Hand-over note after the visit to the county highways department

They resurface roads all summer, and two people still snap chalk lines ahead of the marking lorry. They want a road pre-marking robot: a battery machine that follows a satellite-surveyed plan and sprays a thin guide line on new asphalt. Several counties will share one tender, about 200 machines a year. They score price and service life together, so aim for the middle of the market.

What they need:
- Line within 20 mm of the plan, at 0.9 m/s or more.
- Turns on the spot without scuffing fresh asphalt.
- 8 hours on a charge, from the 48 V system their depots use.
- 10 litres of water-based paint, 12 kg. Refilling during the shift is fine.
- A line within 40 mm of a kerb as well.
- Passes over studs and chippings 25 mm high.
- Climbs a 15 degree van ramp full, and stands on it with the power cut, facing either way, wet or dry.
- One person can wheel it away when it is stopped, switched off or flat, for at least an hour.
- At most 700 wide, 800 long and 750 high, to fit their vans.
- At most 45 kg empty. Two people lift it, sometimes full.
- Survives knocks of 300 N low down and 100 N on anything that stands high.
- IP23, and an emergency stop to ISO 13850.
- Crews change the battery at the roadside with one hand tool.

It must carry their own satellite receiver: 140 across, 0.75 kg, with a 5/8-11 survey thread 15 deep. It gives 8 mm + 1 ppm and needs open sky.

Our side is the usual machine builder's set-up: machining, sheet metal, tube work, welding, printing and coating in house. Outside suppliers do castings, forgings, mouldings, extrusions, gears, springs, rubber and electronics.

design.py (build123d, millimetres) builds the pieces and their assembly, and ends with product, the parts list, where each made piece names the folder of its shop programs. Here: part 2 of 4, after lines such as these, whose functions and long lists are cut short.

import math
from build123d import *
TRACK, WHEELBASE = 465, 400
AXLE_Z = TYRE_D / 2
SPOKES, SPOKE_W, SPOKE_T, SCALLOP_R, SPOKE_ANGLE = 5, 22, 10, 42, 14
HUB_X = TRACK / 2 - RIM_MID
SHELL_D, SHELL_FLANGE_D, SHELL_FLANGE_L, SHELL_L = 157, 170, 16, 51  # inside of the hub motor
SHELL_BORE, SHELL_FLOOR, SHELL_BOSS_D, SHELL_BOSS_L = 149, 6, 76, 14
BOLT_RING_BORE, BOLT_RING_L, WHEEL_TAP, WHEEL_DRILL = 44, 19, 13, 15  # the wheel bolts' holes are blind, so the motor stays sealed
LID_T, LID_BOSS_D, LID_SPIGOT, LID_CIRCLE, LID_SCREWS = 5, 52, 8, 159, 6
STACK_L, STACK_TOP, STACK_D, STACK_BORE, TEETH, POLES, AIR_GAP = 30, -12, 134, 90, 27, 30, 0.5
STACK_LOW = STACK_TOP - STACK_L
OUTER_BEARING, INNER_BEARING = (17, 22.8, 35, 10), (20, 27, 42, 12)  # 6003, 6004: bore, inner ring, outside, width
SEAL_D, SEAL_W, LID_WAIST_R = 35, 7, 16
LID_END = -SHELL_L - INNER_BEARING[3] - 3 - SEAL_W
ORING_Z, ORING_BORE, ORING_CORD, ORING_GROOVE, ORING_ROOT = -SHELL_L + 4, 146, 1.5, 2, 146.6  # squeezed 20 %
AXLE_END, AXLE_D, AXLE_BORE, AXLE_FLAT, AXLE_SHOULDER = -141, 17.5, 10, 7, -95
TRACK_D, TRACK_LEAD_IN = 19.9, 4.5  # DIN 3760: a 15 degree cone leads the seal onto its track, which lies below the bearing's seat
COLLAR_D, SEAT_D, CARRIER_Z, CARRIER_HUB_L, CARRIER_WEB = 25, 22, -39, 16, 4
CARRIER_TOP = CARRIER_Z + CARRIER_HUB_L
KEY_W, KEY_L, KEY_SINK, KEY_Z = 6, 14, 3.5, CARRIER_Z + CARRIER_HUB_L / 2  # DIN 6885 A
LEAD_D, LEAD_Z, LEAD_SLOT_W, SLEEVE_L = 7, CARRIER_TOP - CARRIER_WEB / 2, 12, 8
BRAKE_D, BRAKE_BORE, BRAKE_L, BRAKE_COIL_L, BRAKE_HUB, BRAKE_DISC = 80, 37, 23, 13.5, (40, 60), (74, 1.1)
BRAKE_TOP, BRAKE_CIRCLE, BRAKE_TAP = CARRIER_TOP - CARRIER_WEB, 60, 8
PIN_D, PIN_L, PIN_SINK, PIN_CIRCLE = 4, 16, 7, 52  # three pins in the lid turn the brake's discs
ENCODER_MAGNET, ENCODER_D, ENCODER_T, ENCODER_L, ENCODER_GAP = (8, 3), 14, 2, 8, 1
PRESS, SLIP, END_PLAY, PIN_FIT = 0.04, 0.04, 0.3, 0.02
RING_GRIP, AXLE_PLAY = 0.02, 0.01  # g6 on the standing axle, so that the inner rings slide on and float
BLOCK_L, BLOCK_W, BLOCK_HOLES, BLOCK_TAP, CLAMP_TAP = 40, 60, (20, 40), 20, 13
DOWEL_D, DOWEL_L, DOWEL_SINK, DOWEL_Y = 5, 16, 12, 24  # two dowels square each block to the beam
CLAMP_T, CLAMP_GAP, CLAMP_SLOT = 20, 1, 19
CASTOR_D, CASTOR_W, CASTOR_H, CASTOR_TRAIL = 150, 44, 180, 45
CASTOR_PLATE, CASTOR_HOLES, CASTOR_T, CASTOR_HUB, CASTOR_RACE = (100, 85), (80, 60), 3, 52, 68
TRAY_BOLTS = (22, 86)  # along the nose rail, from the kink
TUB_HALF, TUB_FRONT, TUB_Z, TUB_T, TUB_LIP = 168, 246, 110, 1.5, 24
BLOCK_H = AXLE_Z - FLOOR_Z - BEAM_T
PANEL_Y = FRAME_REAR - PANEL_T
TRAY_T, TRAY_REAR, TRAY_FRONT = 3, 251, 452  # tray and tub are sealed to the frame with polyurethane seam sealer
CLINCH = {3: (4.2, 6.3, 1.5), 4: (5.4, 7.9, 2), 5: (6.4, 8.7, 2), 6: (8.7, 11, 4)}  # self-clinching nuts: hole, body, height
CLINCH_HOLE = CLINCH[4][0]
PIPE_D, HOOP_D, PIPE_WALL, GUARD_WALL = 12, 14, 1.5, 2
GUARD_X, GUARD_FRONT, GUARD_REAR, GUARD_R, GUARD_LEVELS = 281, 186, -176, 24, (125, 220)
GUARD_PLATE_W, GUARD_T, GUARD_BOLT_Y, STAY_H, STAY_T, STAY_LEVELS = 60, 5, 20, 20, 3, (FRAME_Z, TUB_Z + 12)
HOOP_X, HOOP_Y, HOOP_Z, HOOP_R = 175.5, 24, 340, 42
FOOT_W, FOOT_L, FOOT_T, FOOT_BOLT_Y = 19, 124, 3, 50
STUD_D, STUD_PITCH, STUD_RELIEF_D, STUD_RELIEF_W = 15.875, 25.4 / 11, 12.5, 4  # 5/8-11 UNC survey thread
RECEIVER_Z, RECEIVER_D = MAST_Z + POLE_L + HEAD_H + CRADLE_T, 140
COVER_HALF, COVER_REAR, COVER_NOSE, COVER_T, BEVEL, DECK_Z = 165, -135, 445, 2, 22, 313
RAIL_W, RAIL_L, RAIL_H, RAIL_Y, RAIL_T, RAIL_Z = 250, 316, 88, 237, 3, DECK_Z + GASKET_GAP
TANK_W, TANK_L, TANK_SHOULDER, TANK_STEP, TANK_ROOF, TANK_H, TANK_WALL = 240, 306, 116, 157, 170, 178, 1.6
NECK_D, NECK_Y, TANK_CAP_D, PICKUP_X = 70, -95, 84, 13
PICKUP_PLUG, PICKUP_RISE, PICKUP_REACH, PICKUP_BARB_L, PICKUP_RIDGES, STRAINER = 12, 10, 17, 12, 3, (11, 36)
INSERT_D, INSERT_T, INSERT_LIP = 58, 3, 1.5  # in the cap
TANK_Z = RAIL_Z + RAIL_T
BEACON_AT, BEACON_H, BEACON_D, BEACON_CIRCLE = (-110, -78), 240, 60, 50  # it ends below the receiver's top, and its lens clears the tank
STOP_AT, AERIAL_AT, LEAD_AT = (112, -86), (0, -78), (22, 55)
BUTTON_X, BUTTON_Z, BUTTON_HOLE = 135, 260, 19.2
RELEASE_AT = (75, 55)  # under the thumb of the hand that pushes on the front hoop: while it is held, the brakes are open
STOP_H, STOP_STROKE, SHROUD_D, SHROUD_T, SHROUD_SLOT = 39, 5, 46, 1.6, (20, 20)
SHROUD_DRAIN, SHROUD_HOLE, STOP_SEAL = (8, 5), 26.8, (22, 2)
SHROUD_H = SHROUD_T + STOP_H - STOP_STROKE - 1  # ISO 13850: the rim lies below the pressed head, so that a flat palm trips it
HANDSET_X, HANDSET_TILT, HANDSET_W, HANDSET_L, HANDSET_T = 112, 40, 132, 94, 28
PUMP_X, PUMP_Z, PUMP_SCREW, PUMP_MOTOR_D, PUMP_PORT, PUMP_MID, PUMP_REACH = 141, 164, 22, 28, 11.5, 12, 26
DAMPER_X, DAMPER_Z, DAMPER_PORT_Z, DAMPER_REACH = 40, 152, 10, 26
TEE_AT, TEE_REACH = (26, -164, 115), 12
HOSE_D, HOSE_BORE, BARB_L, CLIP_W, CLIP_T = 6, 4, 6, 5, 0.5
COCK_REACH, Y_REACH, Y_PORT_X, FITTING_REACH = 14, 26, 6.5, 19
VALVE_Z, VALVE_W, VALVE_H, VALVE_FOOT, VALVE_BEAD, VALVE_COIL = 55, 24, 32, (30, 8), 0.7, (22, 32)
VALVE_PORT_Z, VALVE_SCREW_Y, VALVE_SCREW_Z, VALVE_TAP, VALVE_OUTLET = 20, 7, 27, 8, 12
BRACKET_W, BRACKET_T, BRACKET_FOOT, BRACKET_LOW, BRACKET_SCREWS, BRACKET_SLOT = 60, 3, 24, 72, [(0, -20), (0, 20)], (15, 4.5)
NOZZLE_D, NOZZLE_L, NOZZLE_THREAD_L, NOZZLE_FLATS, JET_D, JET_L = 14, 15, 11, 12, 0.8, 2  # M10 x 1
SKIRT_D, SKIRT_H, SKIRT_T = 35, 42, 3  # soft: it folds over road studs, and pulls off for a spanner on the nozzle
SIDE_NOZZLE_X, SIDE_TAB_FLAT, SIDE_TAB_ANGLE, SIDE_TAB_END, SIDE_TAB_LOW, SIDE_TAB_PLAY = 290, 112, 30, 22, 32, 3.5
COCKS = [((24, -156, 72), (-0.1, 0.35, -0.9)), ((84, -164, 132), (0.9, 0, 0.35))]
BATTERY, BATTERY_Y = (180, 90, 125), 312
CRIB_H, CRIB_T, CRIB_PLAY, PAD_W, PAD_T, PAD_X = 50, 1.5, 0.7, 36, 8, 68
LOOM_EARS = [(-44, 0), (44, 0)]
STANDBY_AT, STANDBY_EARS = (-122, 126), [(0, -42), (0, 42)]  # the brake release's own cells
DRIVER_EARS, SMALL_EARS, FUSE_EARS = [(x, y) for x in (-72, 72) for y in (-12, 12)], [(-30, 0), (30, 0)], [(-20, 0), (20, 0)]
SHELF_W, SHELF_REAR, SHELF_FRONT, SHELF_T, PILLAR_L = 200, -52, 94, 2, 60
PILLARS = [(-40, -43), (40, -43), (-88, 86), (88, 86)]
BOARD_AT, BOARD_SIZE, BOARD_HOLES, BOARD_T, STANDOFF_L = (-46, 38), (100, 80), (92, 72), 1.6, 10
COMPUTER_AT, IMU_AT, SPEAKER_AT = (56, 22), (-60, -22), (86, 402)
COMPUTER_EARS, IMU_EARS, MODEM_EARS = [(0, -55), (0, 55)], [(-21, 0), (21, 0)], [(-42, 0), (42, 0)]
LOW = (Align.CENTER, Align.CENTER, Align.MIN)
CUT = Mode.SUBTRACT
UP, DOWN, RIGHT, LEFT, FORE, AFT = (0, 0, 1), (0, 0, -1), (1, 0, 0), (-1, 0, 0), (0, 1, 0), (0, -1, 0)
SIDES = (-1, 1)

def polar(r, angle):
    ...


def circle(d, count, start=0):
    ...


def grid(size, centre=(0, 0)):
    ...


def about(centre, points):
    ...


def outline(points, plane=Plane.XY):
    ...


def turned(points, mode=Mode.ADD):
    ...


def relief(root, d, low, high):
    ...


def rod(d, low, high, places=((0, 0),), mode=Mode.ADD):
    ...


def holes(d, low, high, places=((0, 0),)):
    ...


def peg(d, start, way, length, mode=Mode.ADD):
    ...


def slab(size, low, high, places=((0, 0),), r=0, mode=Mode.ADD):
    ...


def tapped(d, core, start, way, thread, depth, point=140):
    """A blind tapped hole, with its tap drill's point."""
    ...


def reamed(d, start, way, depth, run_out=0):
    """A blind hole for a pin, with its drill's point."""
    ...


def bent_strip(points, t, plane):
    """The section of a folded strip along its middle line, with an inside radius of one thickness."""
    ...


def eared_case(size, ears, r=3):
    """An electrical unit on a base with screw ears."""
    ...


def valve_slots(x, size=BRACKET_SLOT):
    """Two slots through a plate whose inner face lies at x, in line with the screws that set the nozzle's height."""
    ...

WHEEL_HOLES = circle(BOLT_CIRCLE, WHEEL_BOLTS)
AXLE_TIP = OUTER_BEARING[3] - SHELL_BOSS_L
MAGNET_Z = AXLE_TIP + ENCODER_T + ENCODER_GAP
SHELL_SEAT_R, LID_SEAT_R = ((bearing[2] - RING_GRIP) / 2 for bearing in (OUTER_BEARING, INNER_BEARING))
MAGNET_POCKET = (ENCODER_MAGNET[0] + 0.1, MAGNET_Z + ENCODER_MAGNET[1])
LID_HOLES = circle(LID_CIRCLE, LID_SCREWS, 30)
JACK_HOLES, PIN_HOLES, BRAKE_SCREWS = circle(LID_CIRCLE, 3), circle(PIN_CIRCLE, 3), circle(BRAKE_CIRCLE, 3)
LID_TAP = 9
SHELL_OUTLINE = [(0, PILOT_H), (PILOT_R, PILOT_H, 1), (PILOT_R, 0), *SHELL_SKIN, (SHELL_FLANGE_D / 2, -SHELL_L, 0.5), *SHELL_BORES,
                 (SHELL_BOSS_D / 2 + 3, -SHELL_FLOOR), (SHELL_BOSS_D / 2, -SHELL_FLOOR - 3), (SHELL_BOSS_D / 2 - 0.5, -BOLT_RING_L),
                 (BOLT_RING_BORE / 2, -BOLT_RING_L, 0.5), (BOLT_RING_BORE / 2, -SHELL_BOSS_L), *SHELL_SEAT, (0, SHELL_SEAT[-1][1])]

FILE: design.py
def make_motor_shell():
    with BuildPart() as shell:
        turned(SHELL_OUTLINE)
        holes(MAGNET_POCKET[0], MAGNET_Z, MAGNET_POCKET[1])
        for x, y in WHEEL_HOLES:
            tapped(8, 6.8, (x, y, 0), DOWN, WHEEL_TAP, WHEEL_DRILL, point=118)
        for x, y in LID_HOLES:
            tapped(4, 3.3, (x, y, -SHELL_L), UP, LID_TAP, LID_TAP + 3)
    return shell.part


LID_FLOOR, LID_CONE_R = -SHELL_L - INNER_BEARING[3], 37
LID_SKIN = [(SHELL_FLANGE_D / 2, -SHELL_L - LID_T, 0.5), (LID_CONE_R, -SHELL_L - LID_T), (LID_BOSS_D / 2, LID_FLOOR - 2), (LID_BOSS_D / 2, LID_END, 1)]
LID_BORES = [(SEAL_D / 2, LID_END, 0.7), (SEAL_D / 2, LID_END + SEAL_W + 0.5), (LID_WAIST_R, LID_END + SEAL_W + 0.5), (LID_WAIST_R, LID_FLOOR),
             (LID_SEAT_R, LID_FLOOR), (LID_SEAT_R, -SHELL_L, 0.5)]
SPIGOT_R, SPIGOT_TOP = (SHELL_BORE - SLIP) / 2, LID_SPIGOT - SHELL_L
LID_OUTLINE = [*LID_BORES, (SPIGOT_R - 4.5, -SHELL_L), (SPIGOT_R - 4.5, SPIGOT_TOP), (SPIGOT_R, SPIGOT_TOP, 0.7), (SPIGOT_R, -SHELL_L), (SHELL_FLANGE_D / 2, -SHELL_L), *LID_SKIN]


def make_motor_lid():
    with BuildPart() as lid:
        turned(LID_OUTLINE)
        relief(ORING_ROOT, SHELL_BORE, ORING_Z - ORING_GROOVE / 2, ORING_Z + ORING_GROOVE / 2)
        holes(4.5, -SHELL_L - LID_T, -SHELL_L, LID_HOLES)
        holes(5, -SHELL_L - LID_T, -SHELL_L, JACK_HOLES)  # M5
        for x, y in PIN_HOLES:
            reamed(PIN_D - PIN_FIT, (x, y, -SHELL_L), DOWN, PIN_SINK)
    return lid.part


AXLE_STEPS = [(AXLE_D, AXLE_END, AXLE_SHOULDER), (TRACK_D, AXLE_SHOULDER + TRACK_LEAD_IN, LID_FLOOR - 1), (INNER_BEARING[0] - AXLE_PLAY, LID_FLOOR - 0.5, -SHELL_L),
              (COLLAR_D, -SHELL_L, CARRIER_Z), (SEAT_D + PRESS, CARRIER_Z, -SHELL_BOSS_L - END_PLAY),
              (OUTER_BEARING[0] - AXLE_PLAY, -SHELL_BOSS_L - END_PLAY, AXLE_TIP)]  # diameter, from, to; a cone joins steps that don't meet
NOTCH_L = BLOCK_L + 0.2


def axle_outline(steps):
    points = [(AXLE_BORE / 2, steps[0][1])]
    for k, (d, low, high) in enumerate(steps):
        before, after = steps[k - 1] if k else (0, low, low), steps[k + 1] if steps[k + 1:] else (0, high, high)
        points += [(d / 2, low, 0.5) if d > before[0] and low == before[2] else (d / 2, low), (d / 2, high, 0.5) if d > after[0] else (d / 2, high)]
    return points + [(AXLE_BORE / 2, steps[-1][2])]


def make_axle():
    with BuildPart() as axle:
        turned(axle_outline(AXLE_STEPS))
        slab((6, AXLE_D), AXLE_SHOULDER - NOTCH_L, AXLE_SHOULDER, [(AXLE_FLAT + 3, 0)], mode=CUT)  # the clamp sits in here, takes the torque and sets the track
        with BuildSketch(Plane.YZ.offset(SEAT_D / 2 - KEY_SINK)):
            with Locations((0, KEY_Z)):
                SlotOverall(KEY_L, KEY_W, rotation=90)
        extrude(amount=KEY_W, mode=CUT)
        peg(LEAD_D, (0, 0, LEAD_Z), LEFT, COLLAR_D, CUT)  # the cores of winding and brake leave the bore here
    return axle.part


def make_lead_sleeve():  # lines the axle's cross hole
    with BuildPart() as sleeve:
        rod(LEAD_D, 0, SLEEVE_L)
        holes(LEAD_D - 0.6, 0, SLEEVE_L)
    return sleeve.part


CARRIER_R, CARRIER_HUB_R, CARRIER_BORE_R, CARRIER_LIP = (STACK_BORE - SLIP) / 2, 18, BRAKE_D / 2 + 0.1, 2
KEYWAY_TO = SEAT_D / 2 + KEY_W - KEY_SINK + 0.3
CARRIER_LOW, LEAD_FLOOR = STACK_LOW - CARRIER_LIP, LEAD_Z - LEAD_D / 2
CARRIER_OUTLINE = [(SEAT_D / 2, CARRIER_Z, 0.5), (SEAT_D / 2, CARRIER_TOP), (CARRIER_BORE_R, CARRIER_TOP), (CARRIER_BORE_R, STACK_TOP), (CARRIER_R, STACK_TOP, 0.7),
                   (CARRIER_R, STACK_LOW), (CARRIER_R + 2, STACK_LOW), (CARRIER_R + 2, CARRIER_LOW), (CARRIER_BORE_R, CARRIER_LOW, 0.5), (CARRIER_BORE_R, CARRIER_Z)]


def make_stator_carrier():
    with BuildPart() as carrier:
        turned(CARRIER_OUTLINE)
        relief(2 * CARRIER_HUB_R, 2 * CARRIER_BORE_R, CARRIER_Z, BRAKE_TOP)  # seat of the brake
        slab((KEYWAY_TO, KEY_W), CARRIER_Z, CARRIER_TOP, [(KEYWAY_TO / 2, 0)], mode=CUT)
        slab((STACK_BORE, LEAD_SLOT_W), LEAD_FLOOR, STACK_TOP, [(-STACK_BORE / 2, 0)], mode=CUT)  # the cores' way through the web
        slab((STACK_BORE / 2, LEAD_SLOT_W), CARRIER_LOW, STACK_TOP, [(-STACK_BORE / 2, 0)], mode=CUT)  # and along the rim, where the stack's key runs too
        holes(4.5, BRAKE_TOP, CARRIER_TOP, BRAKE_SCREWS)
    return carrier.part


def make_stator_stack():
    with BuildPart() as stack:
        with BuildSketch(Plane.XY.offset(STACK_LOW)):
            Circle(STACK_D / 2)
            Circle(STACK_D / 2 - 2, mode=CUT)
            with PolarLocations(STACK_D / 2, TEETH, 180 / TEETH):
                Rectangle(8, 2.4, mode=CUT)
            Circle(STACK_BORE / 2 + 6)
            with PolarLocations(STACK_D / 2 - 9.5, TEETH):
                Rectangle(17, 6)
            Circle(STACK_BORE / 2, mode=CUT)
            with Locations((-STACK_BORE / 2, 0)):  # its key brings the phase tails to the carrier's slot
                Rectangle(3, LEAD_SLOT_W - 0.2)
        extrude(amount=STACK_L)
    return stack.part


def make_stator_winding():
    with BuildPart() as winding:
        for k in range(TEETH):
            with BuildSketch(Plane.YZ.rotated((0, 0, 360 * k / TEETH)).offset(STACK_BORE / 2 + 6.5)):
                with Locations((0, STACK_LOW + STACK_L / 2)):
                    RectangleRounded(11.6, STACK_L + 8, 4)
                    Rectangle(6.2, STACK_L, mode=CUT)
        extrude(amount=12.5)
        turned([(49, STACK_LOW - 5), (54, STACK_LOW - 5), (54, STACK_LOW - 2), (49, STACK_LOW - 2)])  # the phases' connecting ring
    return winding.part


def make_magnet_ring():
    inside = STACK_D / 2 + AIR_GAP
    with BuildPart() as ring:
        with BuildSketch(Plane.XY.offset(STACK_LOW)):
            Circle((SHELL_BORE - SLIP) / 2)
            Circle(inside, mode=CUT)
            with PolarLocations(inside, POLES):
                Rectangle(6, 1.2, mode=CUT)  # between the magnets
        extrude(amount=STACK_L)
        chamfer(ring.edges().filter_by(GeomType.CIRCLE).sort_by(SortBy.RADIUS)[-2:], 0.5)
    return ring.part


BRAKE_LOW = BRAKE_TOP - BRAKE_L
BRAKE_DISCS = [BRAKE_LOW + 1.2 + 2.1 * k for k in range(4)]  # eight faces at a radius of 34, under springs of 250 N


def make_brake_body():  # magnet, coil, springs, armature and standing plates in one piece
    coil, plates = BRAKE_TOP - BRAKE_COIL_L, BRAKE_HUB[1] / 2 + 0.5
    with BuildPart() as body:
        turned([(BRAKE_BORE / 2, BRAKE_TOP, 0.5), (BRAKE_D / 2, BRAKE_TOP, 1.5), (BRAKE_D / 2, BRAKE_LOW, 0.5), (plates, BRAKE_LOW), (plates, coil), (BRAKE_BORE / 2, coil)])
        for z in BRAKE_DISCS:
            holes(BRAKE_DISC[0] + 1, z - 0.1, z + BRAKE_DISC[1] + 0.1)
        holes(4, BRAKE_TOP - BRAKE_TAP, BRAKE_TOP, BRAKE_SCREWS)  # M4
    return body.part


def make_brake_rotor():
    with BuildPart() as rotor:
        rod(BRAKE_HUB[1], BRAKE_LOW, BRAKE_TOP - BRAKE_COIL_L - 0.5)
        for z in BRAKE_DISCS:
            rod(BRAKE_DISC[0], z, z + BRAKE_DISC[1])
        holes(BRAKE_HUB[0], BRAKE_LOW, BRAKE_TOP)
        holes(PIN_D + 0.1, BRAKE_LOW, BRAKE_TOP, PIN_HOLES)
    return rotor.part


def make_pin(d, length, edge=0.5):
    with BuildPart() as pin:
        turned([(0, 0), (d / 2, 0, edge), (d / 2, length, edge), (0, length)])
    return pin.part


def make_encoder_head():  # it reads the shell's angle over a whole turn; the poles' offset is stored in it at the motor's test, and the lid has no part in it
    with BuildPart() as head:
        turned([(0, AXLE_TIP + ENCODER_T), (ENCODER_D / 2, AXLE_TIP + ENCODER_T, 0.3), (ENCODER_D / 2, AXLE_TIP), (AXLE_BORE / 2 - 0.05, AXLE_TIP),
                (AXLE_BORE / 2 - 0.05, AXLE_TIP - ENCODER_L, 0.5), (0, AXLE_TIP - ENCODER_L)])
    return head.part


def make_bearing_ring(size, outer):
    bore, ring, outside, width = size
    low, high = (ring / 2 + 0.3, outside / 2) if outer else (bore / 2, ring / 2)
    with BuildPart() as race:
        turned([(low, 0), (high, 0, 0.3), (high, width, 0.3), (low, width)] if outer else [(low, 0, 0.3), (high, 0), (high, width), (low, width, 0.3)])
    return race.part


def make_shaft_seal():
    r, h = TRACK_D / 2, (SEAL_D - TRACK_D) / 2
    case = [(0.93, 0), (1, 0.1), (1, 0.9), (0.93, 1), (0.76, 1), (0.72, 0.95), (0.72, 0.28)]
    lips = [(0.3, 0.28), (0.25, 0.42), (0.36, 0.6), (0.36, 0.88), (0.3, 0.95), (0.23, 0.95), (0, 0.72), (0.205, 0.28), (0, 0.1), (0, 0.04), (0.22, 0)]
    with BuildPart() as seal:
        turned([(r + a * h, b * SEAL_W) for a, b in case] + [(r + a * SEAL_W, b * SEAL_W) for a, b in lips])
    return seal.part


def make_o_ring(bore, cord):
    with BuildPart() as ring:
        Torus((bore + cord) / 2, cord / 2)
    return ring.part


def make_key():
    with BuildPart() as key:
        with BuildSketch():
            SlotOverall(KEY_L, KEY_W)
        extrude(amount=KEY_W)
        chamfer(key.edges().group_by(Axis.Z)[0] + key.edges().group_by(Axis.Z)[-1], 0.3)
    return key.part


def make_axle_block():  # the axle lies along x on z = 0
    with BuildPart() as block:
        slab((BLOCK_L, BLOCK_W), -BLOCK_H, 0)
        peg(AXLE_D, (-BLOCK_L / 2, 0, 0), RIGHT, BLOCK_L, CUT)
        for x, y in grid(BLOCK_HOLES):
            tapped(6, 5, (x, y, 0), DOWN, CLAMP_TAP, CLAMP_TAP + 3)
            tapped(8, 6.8, (x, y, -BLOCK_H), UP, BLOCK_TAP, BLOCK_TAP + 3)
        for side in SIDES:
            reamed(DOWEL_D - PIN_FIT, (0, side * DOWEL_Y, -BLOCK_H), UP, DOWEL_SINK, 1)
    return block.part


def make_axle_clamp():
    with BuildPart() as clamp:
        slab((BLOCK_L, BLOCK_W), 0, CLAMP_T)
        slab((BLOCK_L, CLAMP_SLOT), 0, AXLE_FLAT - CLAMP_GAP, mode=CUT)
        holes(6.6, 0, CLAMP_T, grid(BLOCK_HOLES))
    return clamp.part


# ================================================================ castor, bought
CASTOR_AXLE = (0, -CASTOR_TRAIL, CASTOR_D / 2 - CASTOR_H)
CASTOR_CROWN = -17


def make_castor_plate():
    with BuildPart() as plate:
        slab(CASTOR_PLATE, -CASTOR_T, 0, r=8)
        holes(9, -CASTOR_T, 0, grid(CASTOR_HOLES))
        under = CASTOR_CROWN - CASTOR_T - 0.2
        turned([(0, -CASTOR_T), (25, -CASTOR_T), (31, -9.8), (7, -9.8), (7, under), (11, under), (8, under - 4), (0, under - 4)])  # upper race and king pin
    return plate.part


def make_castor_fork():
    with BuildPart() as fork:
        legs = [(s * (CASTOR_HUB + CASTOR_T) / 2, z) for s, z in ((-1, -CASTOR_H), (-1, CASTOR_CROWN - CASTOR_T / 2), (1, CASTOR_CROWN - CASTOR_T / 2), (1, -CASTOR_H))]
        extrude(bent_strip(legs, CASTOR_T, Plane.XZ), CASTOR_D, both=True)
        with BuildSketch(Plane.YZ):
            with BuildLine():
                Polyline((CASTOR_RACE / 2, CASTOR_CROWN), (CASTOR_RACE / 2, CASTOR_CROWN - 14), (14 - CASTOR_TRAIL, CASTOR_AXLE[2] - 14),
                         (-14 - CASTOR_TRAIL, CASTOR_AXLE[2] - 14), (-CASTOR_RACE / 2, CASTOR_CROWN), close=True)
            make_face()
        extrude(amount=CASTOR_D, both=True, mode=Mode.INTERSECT)
        turned([(0, CASTOR_CROWN), (CASTOR_RACE / 2, CASTOR_CROWN), (31, -10), (0, -10)])  # lower race
        holes(14.2, CASTOR_CROWN - CASTOR_T, 0)
        peg(10, (-CASTOR_HUB / 2, *CASTOR_AXLE[1:]), RIGHT, CASTOR_HUB)
        for side in SIDES:  # bolt head and nut
            with BuildSketch(Plane((side * (CASTOR_HUB / 2 + CASTOR_T), *CASTOR_AXLE[1:]), z_dir=(side, 0, 0))):
                RegularPolygon(8, 6, major_radius=False)
            extrude(amount=7)
    return fork.part


def make_castor_hub():
    half = [(5.1, CASTOR_HUB / 2 - 0.2), (14, CASTOR_HUB / 2 - 0.2), (16, 6), (42, 6), (45, 18), (50, 18)]
    with BuildPart() as hub:
        turned(half + [(r, -z) for r, z in half[::-1]])
        turned([(29, -13), (32, -13), (32, 13), (29, 13)])  # ring and ribs
        with PolarLocations(29, 6):
            Box(32, 3, 22)
    return hub.part


def make_castor_tyre():
    with BuildPart() as tyre:
        rod(CASTOR_D, -CASTOR_W / 2, CASTOR_W / 2)
        fillet(tyre.edges().filter_by(GeomType.CIRCLE), 16)
        holes(100, -CASTOR_W, CASTOR_W)
    return tyre.part


# ================================================================ paint line
def tank_body(inset):
    size = (TANK_W - 2 * inset, TANK_L - 2 * inset)
    with BuildPart() as body:
        slab(size, inset, TANK_SHOULDER, r=32 - inset)
        fillet(body.edges().group_by(Axis.Z)[0], 16 - inset)
        for z, narrow, short in ((TANK_SHOULDER, 0, 0), (TANK_SHOULDER + 28 - inset / 2, 34, 14), (TANK_ROOF - inset, 130, 40)):
            with BuildSketch(Plane.XY.offset(z)):
                RectangleRounded(size[0] - narrow, size[1] - short, 32 - inset)
        loft()
        slab((90 + 2 * inset, 100 + 2 * inset), TANK_ROOF - 32 - inset, TANK_H, [(0, 45)], 20 + inset, CUT)  # room for the fingers under the handle
        extrude(outline([(-TANK_L, TANK_STEP - inset), (NECK_Y + 46 + inset, TANK_STEP - inset), (NECK_Y + 64 + inset, TANK_H), (-TANK_L, TANK_H)], Plane.YZ), TANK_W, both=True, mode=CUT)
        for z in (40, 58):  # stiffening grooves
            with BuildSketch(Plane.XY.offset(z - inset)):
                Rectangle(TANK_W + 10, TANK_L + 10)
                RectangleRounded(size[0] - 5, size[1] - 5, 29.5 - inset, mode=CUT)
                Rectangle(TANK_W + 10, 44 - 2 * inset, mode=CUT)  # a plain land where a strap would lie
            extrude(amount=6 + 2 * inset, mode=CUT)
    return body.part


def make_tank():
    with BuildPart() as tank:
        add(tank_body(0))
        with BuildSketch(Plane.YZ):  # handle
            with BuildLine():
                Polyline((-36, TANK_ROOF - 6), (-24, TANK_H), (108, TANK_H), (132, TANK_ROOF - 6), close=True)
            make_face()
        extrude(amount=20, both=True)
        fillet(tank.edges().group_by(Axis.Z)[-1], 7)
        rod(NECK_D, TANK_STEP - 1, TANK_H - 3, [(0, NECK_Y)])
        add(tank_body(TANK_WALL), mode=CUT)
        holes(NECK_D - 8, TANK_STEP - 10, TANK_H, [(0, NECK_Y)])
    return tank.part


def make_tank_cap():  # a ring nut; z = 0 on the neck's rim
    top, bore = INSERT_T + 1, INSERT_D / 2 + 0.2
    with BuildPart() as cap:
        turned([(bore, INSERT_LIP), (NECK_D / 2, INSERT_LIP), (NECK_D / 2, -15), (TANK_CAP_D / 2, -15), (TANK_CAP_D / 2, top, 1.5), (bore, top)])
        holes(4, -13, top, circle(TANK_CAP_D + 2, 24))
    return cap.part


def make_cap_insert():  # it stands still with its hoses while the ring nut turns
    with BuildPart() as insert:
        rod(NECK_D - 0.4, 0, INSERT_LIP)
        rod(INSERT_D, INSERT_LIP, INSERT_T)
        holes(PICKUP_PLUG, 0, INSERT_T, [(s * PICKUP_X, 0) for s in SIDES])
        holes(1.5, 0, INSERT_T, [(0, 18)])  # vent
    return insert.part


def make_pickup():  # z = 0 on the neck's rim; it snaps into the insert from above, and its elbow points aft
    foot, plug, ridge = 10 - TANK_H, PICKUP_PLUG / 2, PICKUP_BARB_L / PICKUP_RIDGES
    strainer, mesh = STRAINER[0] / 2, foot + STRAINER[1]
    with BuildPart() as pickup:
        turned([(plug - 0.8, INSERT_T), (plug, INSERT_T), (plug, 0), (plug + 0.3, 0), (plug - 0.3, -3), (plug - 0.8, -3)])  # catch, slit into four
        for size in ((2 * PICKUP_PLUG, 1.5), (1.5, 2 * PICKUP_PLUG)):
            slab(size, -3, INSERT_T, mode=CUT)
        turned([(0, PICKUP_RISE + 4), (4, PICKUP_RISE + 4, 1), (4, INSERT_T + 2), (plug + 2, INSERT_T + 2, 0.5), (plug + 2, INSERT_T), (HOSE_D / 2, INSERT_T),
                (HOSE_D / 2, mesh + 4), (strainer, mesh), (strainer, foot), (strainer - 1, foot), (strainer - 1, mesh), (0, mesh + 4)])
        peg(HOSE_D - 1.2, (0, 0, PICKUP_RISE), AFT, PICKUP_REACH)
        for k in range(PICKUP_RIDGES):  # the barb
            crest = PICKUP_BARB_L - PICKUP_REACH - k * ridge
            peg(HOSE_D, (0, crest, PICKUP_RISE), AFT, 1)
            with Locations(Plane((0, crest - 1, PICKUP_RISE), z_dir=AFT)):
                Cone(HOSE_D / 2, HOSE_D / 2 - 0.6, ridge - 1, align=LOW)
        holes(HOSE_BORE, foot, PICKUP_RISE + 2)
        peg(HOSE_BORE - 1, (0, 0, PICKUP_RISE), AFT, PICKUP_REACH, CUT)
    return pickup.part


def make_pump_motor():  # z = 0 on the panel, +z aft, the ports toward +x
    with BuildPart() as motor:
        rod(PUMP_MOTOR_D, -42, 0)
        rod(10, -45, -42)
        rod(3, 0, 19)
    return motor.part


def make_pump_flange():
    with BuildPart() as flange:
        with BuildSketch() as diamond:
            Polygon((23, 0), (0, 33), (-23, 0), (0, -33), align=None)
            fillet(diamond.vertices().filter_by(lambda v: abs(v.X) < 1), 6)
            fillet(diamond.vertices().filter_by(lambda v: abs(v.Y) < 1), 15)
        extrude(amount=3)
        holes(3.4, 0, 3, [(0, s * PUMP_SCREW) for s in SIDES])
        holes(4, 0, 3)
    return flange.part


def make_pump_head():
    with BuildPart() as head:
        turned([(14.5, 3), (16.5, 3), (16.5, 23, 2.5), (0, 23), (0, 20), (14.5, 20)])
        for side in SIDES:
            peg(HOSE_D, (0, side * PUMP_PORT, PUMP_MID), RIGHT, PUMP_REACH, CUT)
        relief(20, 22, 22.5, 23)  # ring and dimples of its face
        holes(4, 22, 23)
        holes(2, 22, 23, circle(13, 3, 60))
    return head.part


def make_pump_tube():
    with BuildPart() as tube:
        with BuildLine(Plane.XY.offset(PUMP_MID)) as path:
            Line((PUMP_REACH, PUMP_PORT), (0, PUMP_PORT))
            CenterArc((0, 0), PUMP_PORT, 90, 180)
            Line((0, -PUMP_PORT), (PUMP_REACH, -PUMP_PORT))
        with BuildSketch(Plane((PUMP_REACH, PUMP_PORT, PUMP_MID), z_dir=LEFT)):
            Circle(HOSE_D / 2 - 0.1)
            Circle(1.5, mode=CUT)
        sweep(path=path.wire())
        for side in SIDES:  # barbed ends
            peg(HOSE_D, (PUMP_REACH, side * PUMP_PORT, PUMP_MID), LEFT, BARB_L + 2)
            peg(3, (PUMP_REACH, side * PUMP_PORT, PUMP_MID), LEFT, BARB_L + 2, CUT)
    return tube.part


def make_pump_rotor():
    with BuildPart() as rotor:
        rod(16, 3.2, 6)
        rod(16, 17.5, 19.8)
        rod(6, 6, 17.5, circle(11, 3))  # rollers
        holes(3.1, 0, 20)
    return rotor.part


DAMPER_SCREWS = circle(31, 4, 45)


def make_damper():
    with BuildPart() as damper:
        turned([(0, -10), (2.5, -10), (2.5, 0), (19, 0), (19, 15, 1), (13, 15), (11, 20), (0, 21)])
        for d, mode in ((HOSE_D, Mode.ADD), (HOSE_BORE, CUT)):
            for way in (RIGHT, LEFT):
                peg(d, (0, 0, DAMPER_PORT_Z), way, DAMPER_REACH, mode)
        holes(22, 4, 15)
        holes(4.2, 13.5, 15, DAMPER_SCREWS)  # the screws of its cover, sunk in the rim
        rod(3.4, 13.5, 15.4, DAMPER_SCREWS)
        holes(1.4, 14.4, 15.4, DAMPER_SCREWS)
    return damper.part


def make_tee():
    with BuildPart() as tee:
        Box(*[HOSE_D + 2] * 3)
        peg(HOSE_D, (-TEE_REACH, 0, 0), RIGHT, 2 * TEE_REACH)
        peg(HOSE_D, (0, 0, 0), DOWN, TEE_REACH)
        peg(HOSE_BORE, (-TEE_REACH, 0, 0), RIGHT, 2 * TEE_REACH, CUT)
        peg(HOSE_BORE - 0.5, (0, 0, 0), DOWN, TEE_REACH, CUT)
    return tee.part


def make_cock():
    with BuildPart() as cock:
        rod(HOSE_D, -COCK_REACH, COCK_REACH)
        peg(13, (-7, 0, 0), RIGHT, 16)
        slab((6, 24), -3, 3, [(11, 0)], 2)  # handle
        holes(HOSE_BORE, -COCK_REACH, COCK_REACH)
    return cock.part


def make_hose_clip():  # as pinched; z = 0 toward the barb's root
    with BuildPart() as clip:
        rod(HOSE_D + 2 * CLIP_T, 0, CLIP_W)
        slab((3, 3), 0, CLIP_W, [(HOSE_D / 2 + 1, 0)], 0.8)  # ear
        holes(HOSE_D, 0, CLIP_W)
    return clip.part


def make_valve():  # z = 0 at the outlet; the inlet faces aft
    with BuildPart() as valve:
        foot = VALVE_FOOT[0] / 2
        turned([(0, 0), (foot - 1, 0), (foot + VALVE_BEAD, 2.5), (foot, 3.3), (foot, VALVE_FOOT[1]), (0, VALVE_FOOT[1])])  # its bead keeps the skirt on
        slab((VALVE_W, VALVE_W), VALVE_FOOT[1], VALVE_H, r=2)
        peg(VALVE_COIL[0], (0, VALVE_W / 2, VALVE_PORT_Z), FORE, VALVE_COIL[1])
        holes(10, 0, VALVE_OUTLET)  # M10 x 1
        holes(2, VALVE_OUTLET, VALVE_PORT_Z)
        peg(10, (0, -VALVE_W / 2, VALVE_PORT_Z), FORE, VALVE_TAP + 1, CUT)
        peg(3, (0, -VALVE_W / 2, VALVE_PORT_Z), FORE, VALVE_W / 2 + 1.5, CUT)
        for side in SIDES:
            peg(4, (VALVE_W / 2, side * VALVE_SCREW_Y, VALVE_SCREW_Z), LEFT, VALVE_TAP, CUT)  # M4
    return valve.part


def make_y_connector():  # its thread points to -z
    ports = [(s * Y_PORT_X, 0) for s in SIDES]
    with BuildPart() as y:
        rod(10, -6, 0)
        slab((24, 13), 0, 14, r=6)
        rod(HOSE_D, 14, Y_REACH, ports)
        holes(HOSE_BORE, -6, 6)
        slab((17, HOSE_BORE), 5, 9, mode=CUT)
        holes(HOSE_BORE - 1, 6, Y_REACH, ports)
    return y.part


def make_hose_fitting():  # its thread points to -z
    with BuildPart() as fitting:
        add(make_panel_nut(HOSE_D, 14, 5))
        rod(10, -VALVE_TAP, 0)
        rod(HOSE_D, 0, FITTING_REACH)
        holes(2.5, -VALVE_TAP, FITTING_REACH)
    return fitting.part


NOZZLE_THREAD, NOZZLE_RELIEF, NOZZLE_ROOT, NOZZLE_BORE, NOZZLE_CONE, NOZZLE_COLLAR = 10, 2, 8.4, 4, 5, 2
NOZZLE_OUTLINE = [(JET_D / 2, -NOZZLE_L), (2, -NOZZLE_L), (NOZZLE_D / 2, NOZZLE_CONE - NOZZLE_L), (NOZZLE_D / 2, 0), (NOZZLE_THREAD / 2, 0), (NOZZLE_THREAD / 2, NOZZLE_THREAD_L, 0.7),
                  (NOZZLE_BORE / 2, NOZZLE_THREAD_L), (NOZZLE_BORE / 2, JET_L - NOZZLE_L + 0.6), (JET_D / 2, JET_L - NOZZLE_L)]


def make_nozzle():  # z = 0 on its shoulder, the jet toward -z
    with BuildPart() as nozzle:
        turned(NOZZLE_OUTLINE)
        relief(NOZZLE_ROOT, NOZZLE_THREAD, 0, NOZZLE_RELIEF)
        with BuildSketch(Plane.XY.offset(-NOZZLE_L)):  # hexagon for a 12 mm spanner
            Circle(NOZZLE_D)
            RegularPolygon(NOZZLE_FLATS / 2, 6, major_radius=False, mode=CUT)
        extrude(amount=NOZZLE_L - NOZZLE_COLLAR, mode=CUT)
    return nozzle.part


def make_nozzle_skirt():  # keeps the wind off the jet; silicone tube, stretched over the valve's foot
    with BuildPart() as skirt:
        rod(SKIRT_D, -SKIRT_H, 0)
        holes(SKIRT_D - 2 * SKIRT_T, -SKIRT_H, 0)
    return skirt.part


def make_nozzle_bracket():  # z = 0 on the road; its web stands edge-on to the way of travel
    web, foot = VALVE_W / 2 + BRACKET_T / 2, TUB_Z - BRACKET_T / 2
    with BuildPart() as bracket:
        extrude(bent_strip([(web - BRACKET_FOOT, foot), (web, foot), (web, BRACKET_LOW)], BRACKET_T, Plane.XZ), BRACKET_W / 2, both=True)
        holes(5.5, TUB_Z - BRACKET_T, TUB_Z, BRACKET_SCREWS)
        valve_slots(VALVE_W / 2)
    return bracket.part


# ================================================================ on deck, bought
def make_receiver_base():
    with BuildPart() as base:
        with BuildSketch(Plane.XZ):
            with BuildLine():
                Polyline((RECEIVER_D / 2 - 3, 46), (0, 46), (0, 0), (46, 0))
                RadiusArc((46, 0), (57, 10), -12)
                Line((57, 10), (RECEIVER_D / 2 - 3, 46))
            make_face()
        revolve(axis=Axis.Z)
        holes(STUD_D, 0, 15)
        add(make_receiver_panel(), mode=CUT)
        peg(9, (18, 50, 20), FORE, 17)  # data socket
    return base.part


def make_receiver_panel():
    with BuildPart() as panel:
        with BuildSketch(Plane.XZ.offset(48)):
            with Locations((0, 28)):
                RectangleRounded(52, 26, 7)
            with Locations((0, 22)):  # it bows down round the power key
                Circle(10)
        extrude(amount=30)
        turned([(0, 10), (58, 10), (RECEIVER_D / 2 - 2, 46), (0, 46)], Mode.INTERSECT)
        peg(10, (0, -55, 22), AFT, 8)  # power key
        for x in (-18, -6, 6, 18):
            peg(3, (x, -55, 34), AFT, 10.5 - abs(x) / 8)  # lamps
    return panel.part

def make_receiver_band():
    with BuildPart() as band:
        rod(RECEIVER_D, 46, 63)
        fillet(band.edges().filter_by(GeomType.CIRCLE), 2.5)
        with BuildPart(mode=Mode.PRIVATE) as brow:  # it dips over the key panel
            turned([(RECEIVER_D / 2 - 3.9, 42.5), (RECEIVER_D / 2 - 2, 42.5), (RECEIVER_D / 2 - 0.5, 48), (RECEIVER_D / 2 - 3, 48), (RECEIVER_D / 2 - 3, 46)])
            extrude(outline([(-42, 48), (-32, 42), (32, 42), (42, 48)], Plane.XZ), RECEIVER_D, dir=AFT, mode=Mode.INTERSECT)
        add(brow.part)
    return band.part


def make_receiver_dome():
    with BuildPart() as dome:
        with BuildSketch(Plane.XZ):
            with BuildLine():
                Polyline((20, 82), (0, 82), (0, 63), (RECEIVER_D / 2 - 3, 63))
                Spline((RECEIVER_D / 2 - 3, 63), (50, 75), (20, 82), tangents=((-1, 1.3), (-1, 0.02)))
            make_face()
        revolve(axis=Axis.Z)
    return dome.part


BEACON_LENS = (BEACON_H - 52, BEACON_H - 10)


def make_beacon_stem():
    r, lens = BEACON_D / 2, BEACON_LENS[0]
    with BuildPart() as stem:
        turned([(0, 0), (31, 0), (31, 4, 1), (0, 4)])
        slab((30, 26), 4, 42, r=4)
        peg(38, (0, -16, 43), FORE, 32)
        peg(10, (0, -19, 43), FORE, 38)
        with BuildSketch(Plane.XZ.offset(19)):  # socket of the knuckle's screw
            with Locations((0, 43)):
                RegularPolygon(2.5, 6, major_radius=False)
        extrude(amount=-3, mode=CUT)
        turned([(0, 55), (12.5, 55), (12.5, 96, 1), (10, 96), (10, lens - 56), (14, lens - 56), (15, lens - 44), (21, lens - 33), (r, lens - 30, 2), (r, lens), (0, lens)])
        for y in (-7, 7):  # seams between the knuckle's leaves
            with BuildSketch(Plane.XZ.offset(y)):
                with Locations((0, 43)):
                    Circle(20)
                    Circle(18, mode=CUT)
            extrude(amount=0.4, both=True, mode=CUT)
        relief(2 * r - 1.2, 2 * r, lens - 2.5, lens - 1.7)  # and below the lens
        holes(9, 0, lens - 20)
        holes(13, 0, 2)
        holes(4.5, 0, 4, circle(BEACON_CIRCLE, 4, 45))
    return stem.part


def make_beacon_lens():
    with BuildPart() as lens:
        rod(BEACON_D - 1, *BEACON_LENS)
        holes(BEACON_D - 7, *BEACON_LENS)
        holes(2.4, BEACON_LENS[0] + 3, BEACON_LENS[1] - 7, circle(BEACON_D, 36))  # flutes, between plain bands
        relief(BEACON_D - 2.4, BEACON_D, BEACON_LENS[1] - 5.5, BEACON_LENS[1] - 4.5)
    return lens.part


def make_beacon_lamp():
    with BuildPart() as lamp:
        rod(40, *BEACON_LENS)
    return lamp.part


def make_beacon_cap():
    with BuildPart() as cap:
        turned([(0, BEACON_LENS[1]), (BEACON_D / 2, BEACON_LENS[1]), (BEACON_D / 2, BEACON_H, 1.5), (0, BEACON_H)])
    return cap.part


def make_aerial():
    with BuildPart() as aerial:
        rod(46, 0, 15)
        fillet(aerial.edges().sort_by(Axis.Z)[-1], 3)
        rod(12, -12, 0)
    return aerial.part


def make_panel_nut(d, flats, t, low=0):
    with BuildPart() as nut:
        with BuildSketch(Plane.XY.offset(low)):
            RegularPolygon(flats / 2, 6, major_radius=False)
            Circle(d / 2, mode=CUT)
        extrude(amount=t)
    return nut.part


def make_stop_shroud():
    r, (slot_w, slot_h), (port_w, port_h) = SHROUD_D / 2, SHROUD_SLOT, SHROUD_DRAIN
    with BuildPart() as shroud:
        turned([(SHROUD_HOLE / 2, 0), (r + 1, 0), (r - 1, SHROUD_H, 0.7), (r - 3.5, SHROUD_H), (r - 3.5, SHROUD_T), (SHROUD_HOLE / 2, SHROUD_T)])
        with BuildSketch(Plane.XZ):  # finger slots, for the twist that resets the button
            with Locations((0, SHROUD_H)):
                SlotOverall(2 * slot_h, slot_w, rotation=90)
        extrude(amount=SHROUD_D, both=True, mode=CUT)
        with PolarLocations(r - 2, 4):  # drains, through wall and floor
            Box(10, port_w, port_h, align=LOW, mode=CUT)
    return shroud.part


def make_stop_body():  # z = 0 under its collar
    with BuildPart() as body:
        turned([(0, -13), (11, -13), (11, 0), (14.75, 0), (14.75, 11, 1), (9.2, 11), (9.2, 5), (0, 5)])
    return body.part


def make_stop_nut():
    with BuildPart() as nut:
        rod(29, -8, -2)
        holes(2.9, -8, -2, circle(29, 12))
        holes(22, -8, -2)
    return nut.part


def make_stop_head():
    with BuildPart() as head:
        rod(30, 20, STOP_H)
        fillet(head.edges().sort_by(Axis.Z)[-1], 9)
        rod(18, 10.2, 20)
    return head.part


def make_stop_contacts():
    with BuildPart() as contacts:
        slab((29.5, 29.5), -19, -13, r=2)
        slab((9.7, 38), -47, -19, [(-5, 0), (5, 0)])
    return contacts.part


def make_button_body():
    with BuildPart() as body:
        turned([(0, -30), (8.5, -30), (8.5, -16), (9.5, -16), (9.5, 0), (11, 0), (11, 2, 0.8), (7.35, 2), (7.35, -3.1), (0, -3.1)])
        slab((0.5, 2.8), -37, -30, [(-4.75, 0), (0, 0), (4.75, 0)])
    return body.part


def make_button_key():
    with BuildPart() as key:
        turned([(0, -0.5), (7.25, -0.5), (7.25, 2.3, 0.25), (0, 2.3)])
    return key.part


def make_charge_socket():  # z = 0 behind the wall
    with BuildPart() as socket:
        turned([(0, -7.5), (8, -7.5), (8, -2.5), (9.5, -2.5), (9.5, 0), (8, 0), (8, 11.5, 0.4), (6.6, 11.5), (6.6, 1), (0, 1)])
        rod(2, -12, 9.5, [(-3.8, 0), (3.8, 0)])
    return socket.part


def make_data_socket():  # M12, coding A; z = 0 on the deck
    with BuildPart() as socket:
        turned([(0, -19), (3.5, -19), (3.5, -15), (8, -15), (8, 0), (10, 0), (10, 4, 0.4), (6, 4), (6, -5), (4.2, -5), (4.2, 3.5), (0, 3.5)])
    return socket.part


def make_charge_cap():
    with BuildPart() as cap:
        turned([(0, 13.5), (9.5, 13.5, 1), (9.5, 5), (7.8, 5), (7.8, 11.5), (0, 11.5)])
    return cap.part


HANDSET_GRIP, HANDSET_NOTCH, HANDSET_EDGE = 32, 38, 8


def make_handset():  # lies on z = 0, its grips end at y = 0
    half, inner = HANDSET_W / 2, HANDSET_W / 2 - HANDSET_GRIP
    with BuildPart() as handset:
        with BuildSketch() as plan:
            Polygon((-half, 0), (-inner, 0), (5 - inner, HANDSET_NOTCH), (inner - 5, HANDSET_NOTCH), (inner, 0), (half, 0), (half - 4, HANDSET_L), (4 - half, HANDSET_L), align=None)
            fillet(plan.vertices(), 12)
        extrude(amount=HANDSET_T)
        fillet(handset.edges().group_by(Axis.Z)[0] + handset.edges().group_by(Axis.Z)[-1], HANDSET_EDGE)
        sticks = [(s * 36, HANDSET_L - 26) for s in SIDES]
        holes(28, HANDSET_T - 3, HANDSET_T, sticks)
        rod(16, HANDSET_T - 3, HANDSET_T + 2, sticks)
        rod(7, HANDSET_T, HANDSET_T + 14, sticks)
        rod(10, HANDSET_T + 9, HANDSET_T + 16, sticks)  # their knurled tips
        rod(8, HANDSET_T, HANDSET_T + 2, [(x, HANDSET_L - 38) for x in (-12, 0, 12)])
        slab((22, 14), HANDSET_T, HANDSET_T + 1, [(0, HANDSET_L - 20)], 3)  # plate and eye of the neck strap
        slab((3, 10), HANDSET_T, HANDSET_T + 7, [(0, HANDSET_L - 20)])
        peg(4, (-2, HANDSET_L - 20, HANDSET_T + 3.8), RIGHT, 4, CUT)
        with BuildSketch(Plane.XY.offset(HANDSET_T / 2)):  # seam between its two shells
            offset(plan.sketch, 1)
            offset(plan.sketch, -0.6, mode=CUT)
        extrude(amount=0.4, both=True, mode=CUT)
    return handset.part


def handset_place():
    """Its back leans on the rear hoop, and its left grip stands on the deck."""
    c, s = polar(1, HANDSET_TILT)
    z = DECK_Z + HANDSET_EDGE * (1 - s - c)
    y = -HOOP_Y - (HOOP_D / 2 + (HOOP_Z - z) * c) / s
    return Location((HANDSET_X, y, z), (HANDSET_TILT, 0, 0))


# ================================================================ under the cover
BATTERY_PLUG_X, BATTERY_CHARGE_X, BATTERY_PLUG_Z, BATTERY_PLUG_L = -46, 70, 80, 12


def make_battery():  # its sockets face aft, into the open bay
    high, rear = BATTERY[2], -BATTERY[1] / 2
    with BuildPart() as battery:
        slab(BATTERY[:2], 0, high)
        fillet(battery.edges(), 4)
        for x, wide, tall in ((BATTERY_PLUG_X, 22, 11), (BATTERY_CHARGE_X, 12, 7)):  # XT90, XT30
            slab((wide, BATTERY_PLUG_L), BATTERY_PLUG_Z - tall / 2, BATTERY_PLUG_Z + tall / 2, [(x, rear - BATTERY_PLUG_L / 2)])
        slab((90, 24), high, high + 2, r=2)  # webbing handle, lying flat
    return battery.part


def make_battery_pad():  # the tank rail's floor squeezes it by 30 %, and so holds the battery in its crib
    with BuildPart() as pad:
        slab((PAD_W, PAD_W), 0, PAD_T)
    return pad.part


DRIVER_H, CONTACTOR_H, CONVERTER_H, FUSE_H, COMPUTER_H, IMU_H, MODEM_H, SPEAKER_H, LOOM_H = 32, 48, 24, 22, 30, 14, 24, 26, 18
SOCKET_RISE, LOOM_PLUG_H = 8, 26
MOTOR_PLUG_D, MOTOR_PLUG_L, MOTOR_PLUG_X, MOTOR_PLUG_Z = 15, 30, 52, DRIVER_H + 9  # the motors' round plugs pass bearing, seal and grommet
DRIVER_SOCKETS = {"plus": (-12, 2), "minus": (-12, 26), "can": (12, 2), "stop": (12, 26), "release": (-12, -10)}
STANDBY_H, STANDBY_SOCKETS = 36, {"brakes": (14, -22), "charge": (14, 0), "button": (14, 22)}
COMPUTER_SOCKETS = {"board": (-22, 36), "imu": (-22, -34), "receiver": (0, 0), "modem": (22, 36), "speaker": (0, 36)}


def make_driver():
    with BuildPart() as driver:
        eared_case((130, 80, DRIVER_H), DRIVER_EARS)
        slab((2.5, 80), DRIVER_H - 5, DRIVER_H, [(s * x, 0) for s in SIDES for x in (26, 31, 36)], mode=CUT)  # cooling ribs
        for side in SIDES:  # keyed motor plugs in their sockets
            slab((MOTOR_PLUG_D + 3, 8), DRIVER_H, MOTOR_PLUG_Z + MOTOR_PLUG_D / 2 + 1.5, [(side * MOTOR_PLUG_X, MOTOR_PLUG_L + 4)], 2)
            peg(MOTOR_PLUG_D, (side * MOTOR_PLUG_X, 0, MOTOR_PLUG_Z), FORE, MOTOR_PLUG_L)
        slab((12, 10), DRIVER_H, DRIVER_H + SOCKET_RISE, list(DRIVER_SOCKETS.values()), 1)
    return driver.part


def make_loom_connector():  # all the cover's leads end in its one keyed plug, which parts through the service opening; drawn mated
    with BuildPart() as connector:
        eared_case((78, 18, LOOM_H), LOOM_EARS)
        slab((46, 14), LOOM_H, LOOM_H + LOOM_PLUG_H, r=3)
    return connector.part


def make_contactor():
    with BuildPart() as contactor:
        eared_case((44, 40, CONTACTOR_H), SMALL_EARS, 12)
        rod(8, CONTACTOR_H, CONTACTOR_H + SOCKET_RISE, [(-11, -6), (11, -6)])
        slab((10, 7), CONTACTOR_H, CONTACTOR_H + SOCKET_RISE, [(0, 12)], 1)
    return contactor.part


def make_converter():
    with BuildPart() as converter:
        eared_case((46, 44, CONVERTER_H), SMALL_EARS)
        slab((9, 8), CONVERTER_H, CONVERTER_H + SOCKET_RISE, [(-14, -12), (10, -12), (-14, 12), (10, 12)], 1)
    return converter.part


def make_standby_pack():  # it opens the brakes for nearly two hours, whatever the state of battery, fuses and switches
    with BuildPart() as pack:
        eared_case((62, 68, STANDBY_H), STANDBY_EARS)
        slab((10, 8), STANDBY_H, STANDBY_H + SOCKET_RISE, list(STANDBY_SOCKETS.values()), 1)
    return pack.part


def make_fuse_holder():
    with BuildPart() as holder:
        eared_case((26, 50, FUSE_H), FUSE_EARS)
        slab((8, 20), FUSE_H, FUSE_H + 10, r=1)  # the fuse
        slab((18, 8), FUSE_H, FUSE_H + SOCKET_RISE, [(0, -19), (0, 19)], 1)
    return holder.part


def make_computer():
    with BuildPart() as computer:
        eared_case((74, 96, COMPUTER_H), COMPUTER_EARS)
        slab((74, 2.5), COMPUTER_H - 5, COMPUTER_H, [(0, s * y) for s in SIDES for y in (10, 15, 20, 25)], mode=CUT)
        slab((12, 8), COMPUTER_H, COMPUTER_H + SOCKET_RISE, list(COMPUTER_SOCKETS.values()), 1)
    return computer.part


def make_imu():
    with BuildPart() as imu:
        eared_case((30, 26, IMU_H), IMU_EARS)
        slab((10, 7), IMU_H, IMU_H + SOCKET_RISE, r=1)
    return imu.part


def make_modem():
    with BuildPart() as modem:
        eared_case((70, 56, MODEM_H), MODEM_EARS)
        slab((12, 8), MODEM_H, MODEM_H + SOCKET_RISE, [(20, -16)], 1)
        rod(6.4, MODEM_H, MODEM_H + SOCKET_RISE, [(-20, -16), (-8, -16)])  # SMA
    return modem.part


def make_speaker():
    with BuildPart() as speaker:
        eared_case((48, 60, SPEAKER_H), SMALL_EARS, 6)
        turned([(0, 7), (6, 7), (20, 0), (0, 0)], CUT)  # its cone faces the holes in the tray
        slab((8, 5), SPEAKER_H, SPEAKER_H + SOCKET_RISE, [(0, -25)], 1)
    return speaker.part


SHELF_SCREWS = about(COMPUTER_AT, COMPUTER_EARS) + about(IMU_AT, IMU_EARS)


def make_shelf():
    with BuildPart() as shelf:
        slab((SHELF_W, SHELF_FRONT - SHELF_REAR), 0, SHELF_T, [(0, (SHELF_FRONT + SHELF_REAR) / 2)], 6)
        holes(4.5, 0, SHELF_T, PILLARS)
        holes(CLINCH_HOLE, 0, SHELF_T, SHELF_SCREWS)
        holes(4.2, 0, SHELF_T, grid(BOARD_HOLES, BOARD_AT))
    return shelf.part


def make_control_board():
    with BuildPart() as board:
        slab(BOARD_SIZE, 0, BOARD_T)
        holes(3.2, 0, BOARD_T, grid(BOARD_HOLES))
    return board.part


# ================================================================ standard parts
HEADS = {"ISO4762": {3: (5.5, 3), 4: (7, 4), 5: (8.5, 5), 6: (10, 6), 8: (13, 8)}, "ISO7380": {3: (5.7, 1.65), 4: (7.6, 2.2), 5: (9.5, 2.75), 6: (10.5, 3.3)},
         "ISO4017": {6: (10, 4), 8: (13, 5.3)}}
NUTS = {5: (8, 4.7, 6.2), 8: (13, 6.8, 9.2)}


def make_screw(name):
    """A screw by its name, such as ISO4762 M4x12."""
    kind, size = name.split(" M")
    d, length = map(int, size.split("x"))
    head, high = HEADS.get(kind, {}).get(d, (d, 0))
    with BuildPart() as screw:
        turned([(0, -length), (d / 2, -length, min(0.12 * d, 0.6)), (d / 2, 0), (0, 0)])
        if kind == "ISO4017":
            with BuildSketch():
                RegularPolygon(head / 2, 6, major_radius=False)
            extrude(amount=high)
        else:
            if kind == "ISO4762":
                turned([(0, 0), (head / 2, 0), (head / 2, high, 0.1 * d), (0, high)])
            if kind == "ISO7380":
                turned([(0, 0), (head / 2, 0), (head / 2, 0.15 * high), (0.45 * head, 0.4 * high), (0.35 * head, 0.75 * high), (0.21 * head + 0.2, high), (0, high)])
            with BuildSketch(Plane.XY.offset(high)):
                RegularPolygon({"ISO4762": 0.4, "ISO7380": 0.3, "ISO4026": 0.25}[kind] * d, 6, major_radius=False)
            extrude(amount=-0.55 * (high or d), mode=CUT)
    return screw.part


def make_flange_bolt():  # DIN 6921 M6 x 16: its flange bridges a slot
    with BuildPart() as bolt:
        with BuildSketch():
            RegularPolygon(5, 6, major_radius=False)
        extrude(amount=6.6)
        turned([(0, 0), (7, 0), (7, 5.3), (4.75, 6.6), (0, 6.6)], Mode.INTERSECT)
        turned([(0, -16), (3, -16, 0.7), (3, 0), (7.1, 0), (7.1, 1.1), (4.9, 2), (0, 2)])
    return bolt.part


def make_lock_nut(d):
    flats, steel, high = NUTS[d]
    with BuildPart() as nut:
        add(make_panel_nut(d, flats, steel))
        turned([(d / 2, steel), (0.47 * flats, steel), (0.4 * flats, high), (d / 2, high)])
    return nut.part


def make_clinch_nut(d):
    shank, body, high = CLINCH[d]
    with BuildPart() as nut:
        turned([(d / 2, -0.9), (shank / 2, -0.9), (shank / 2, 0), (body / 2, 0), (body / 2, high), (d / 2, high)])
    return nut.part


def make_gland():
    with BuildPart() as gland:
        turned([(3.3, -8), (6, -8), (6, 5.5), (8.35, 5.5), (8.35, 16), (7.95, 17.1), (6, 22), (3.3, 22)])
        add(make_panel_nut(12, 15, 3.5))
    return gland.part


def make_tapping_screw():  # 4.2 x 9.5
    with BuildPart() as screw:
        turned([(0, -9.5), (0.4, -9.5), (2.1, -6.1), (2.1, 0), (4, 0), (4, 2), (2.6, 3.5), (0, 3.5)])
        for size in ((4, 0.9), (0.9, 4)):  # cross recess
            slab(size, 1.5, 3.5, mode=CUT)
    return screw.part


def make_standoff(d, thread, length):
    with BuildPart() as standoff:
        rod(d, 0, length)
        holes(thread, 0, length)
    return standoff.part


def make_pillar():
    with BuildPart() as pillar:
        turned([(0, 0), (4.13, 0, 0.56), (4.13, PILLAR_L, 0.56), (0, PILLAR_L)])
        with BuildSketch():
            RegularPolygon(3.5, 6, major_radius=False, rotation=30)
        extrude(amount=PILLAR_L, mode=Mode.INTERSECT)
        holes(4, 0, 10)
        holes(4, PILLAR_L - 10, PILLAR_L)
    return pillar.part


def make_grommet(hole, bore, t, lip=2):  # as fitted
    rim = hole / 2 + lip
    with BuildPart() as grommet:
        turned([(bore / 2, 1.5), (rim, 1.5), (rim, 0), (hole / 2, 0), (hole / 2, -t), (rim, -t), (rim, -t - 1.5), (bore / 2, -t - 1.5)])
    return grommet.part


# ================================================================ places
def at(point, way=UP, x=None):
    return Plane(point, x_dir=x, z_dir=way).location if x else Plane(point, z_dir=way).location


def on(points, z, way=UP):
    return [at((x, y, z), way) for x, y in points]


def on_panel(points, out=0, way=AFT):
    return [at((x, PANEL_Y - out, z), way, RIGHT) for x, z in points]


HUBS = [at((s * HUB_X, 0, AXLE_Z), (s, 0, 0), UP) for s in SIDES]
ROTORS = [hub * Rot(0, 0, s * SPOKE_ANGLE) for hub, s in zip(HUBS, SIDES)]
PUMPS = [at((s * PUMP_X, PANEL_Y, PUMP_Z), AFT, (-s, 0, 0)) for s in SIDES]
CASTOR = Pos(0, WHEELBASE, CASTOR_H)
RECEIVER, BEACON, STOP = Pos(0, 0, RECEIVER_Z), Pos(*BEACON_AT, DECK_Z), Pos(*STOP_AT, DECK_Z + SHROUD_T)
BUTTON, RELEASE = at((BUTTON_X, COVER_REAR, BUTTON_Z), AFT, RIGHT), Pos(*RELEASE_AT, DECK_Z)
NECK = (0, RAIL_Y + NECK_Y, TANK_Z + TANK_H - 3)
PICKUPS = [Location(NECK) * Pos(s * PICKUP_X, 0, 0) for s in SIDES]
VALVES = [Pos(x, 0, VALVE_Z) for x in (0, SIDE_NOZZLE_X)]
INLETS = [valve * at((0, -VALVE_W / 2, VALVE_PORT_Z), AFT, RIGHT) for valve in VALVES]
DAMPER = on_panel([(DAMPER_X, DAMPER_Z)])[0]
COCK_PLACES = [at(point, way, Vector(way).cross(Vector(AFT)).cross(Vector(way))) for point, way in COCKS]
# barbs of the paint line: the piece, its place, the barb's tip and its way out; each has a clip
BARBS = {**{f"pump {k} {port}": (f"Pump tube-{k}", PUMPS[k - 1], (PUMP_REACH, -level * s * PUMP_PORT, PUMP_MID), RIGHT)
            for k, s in enumerate(SIDES, 1) for port, level in (("in", 1), ("out", -1))},
         **{f"damper {port}": ("Damper-1", DAMPER, (s * DAMPER_REACH, 0, DAMPER_PORT_Z), (s, 0, 0)) for port, s in (("in", 1), ("out", -1))},
         **{f"tee {port}": ("Hose tee-1", Pos(TEE_AT), Vector(way) * TEE_REACH, way) for port, way in (("in", LEFT), ("middle", DOWN), ("side", RIGHT))},
         **{f"cock {k} {port}": (f"Cock-{k}", place, (0, 0, s * COCK_REACH), (0, 0, s)) for k, place in enumerate(COCK_PLACES, 1) for port, s in (("in", -1), ("out", 1))},
         **{f"Y {k}": ("Y connector-1", INLETS[0], (s * Y_PORT_X, 0, Y_REACH), UP) for k, s in enumerate(SIDES, 1)},
         "side valve": ("Hose fitting-1", INLETS[1], (0, 0, FITTING_REACH), UP),
         **{f"pickup {k}": (f"Pickup-{k}", place, (0, -PICKUP_REACH, PICKUP_RISE), AFT) for k, place in enumerate(PICKUPS, 1)}}
BARB_LENGTHS = {name: PICKUP_BARB_L if name.startswith("pickup") else BARB_L for name in BARBS}
BARB_ROOTS = {name: Plane(place * at(Vector(tip) - Vector(way) * BARB_LENGTHS[name], way, RIGHT if way[2] else UP)) for name, (_, place, tip, way) in BARBS.items()}
TRAY_Z = CASTOR_H + TRAY_T
BATTERY_Z = TRAY_Z + CRIB_T
GUARD_BOLTS = [(s, GUARD_FRONT + k * GUARD_BOLT_Y) for s in SIDES for k in SIDES]
FOOT_BOLTS = grid((2 * HOOP_X, 2 * FOOT_BOLT_Y))
TRAY_BOLT_PLACES = [(s, along) for s in SIDES for along in TRAY_BOLTS]
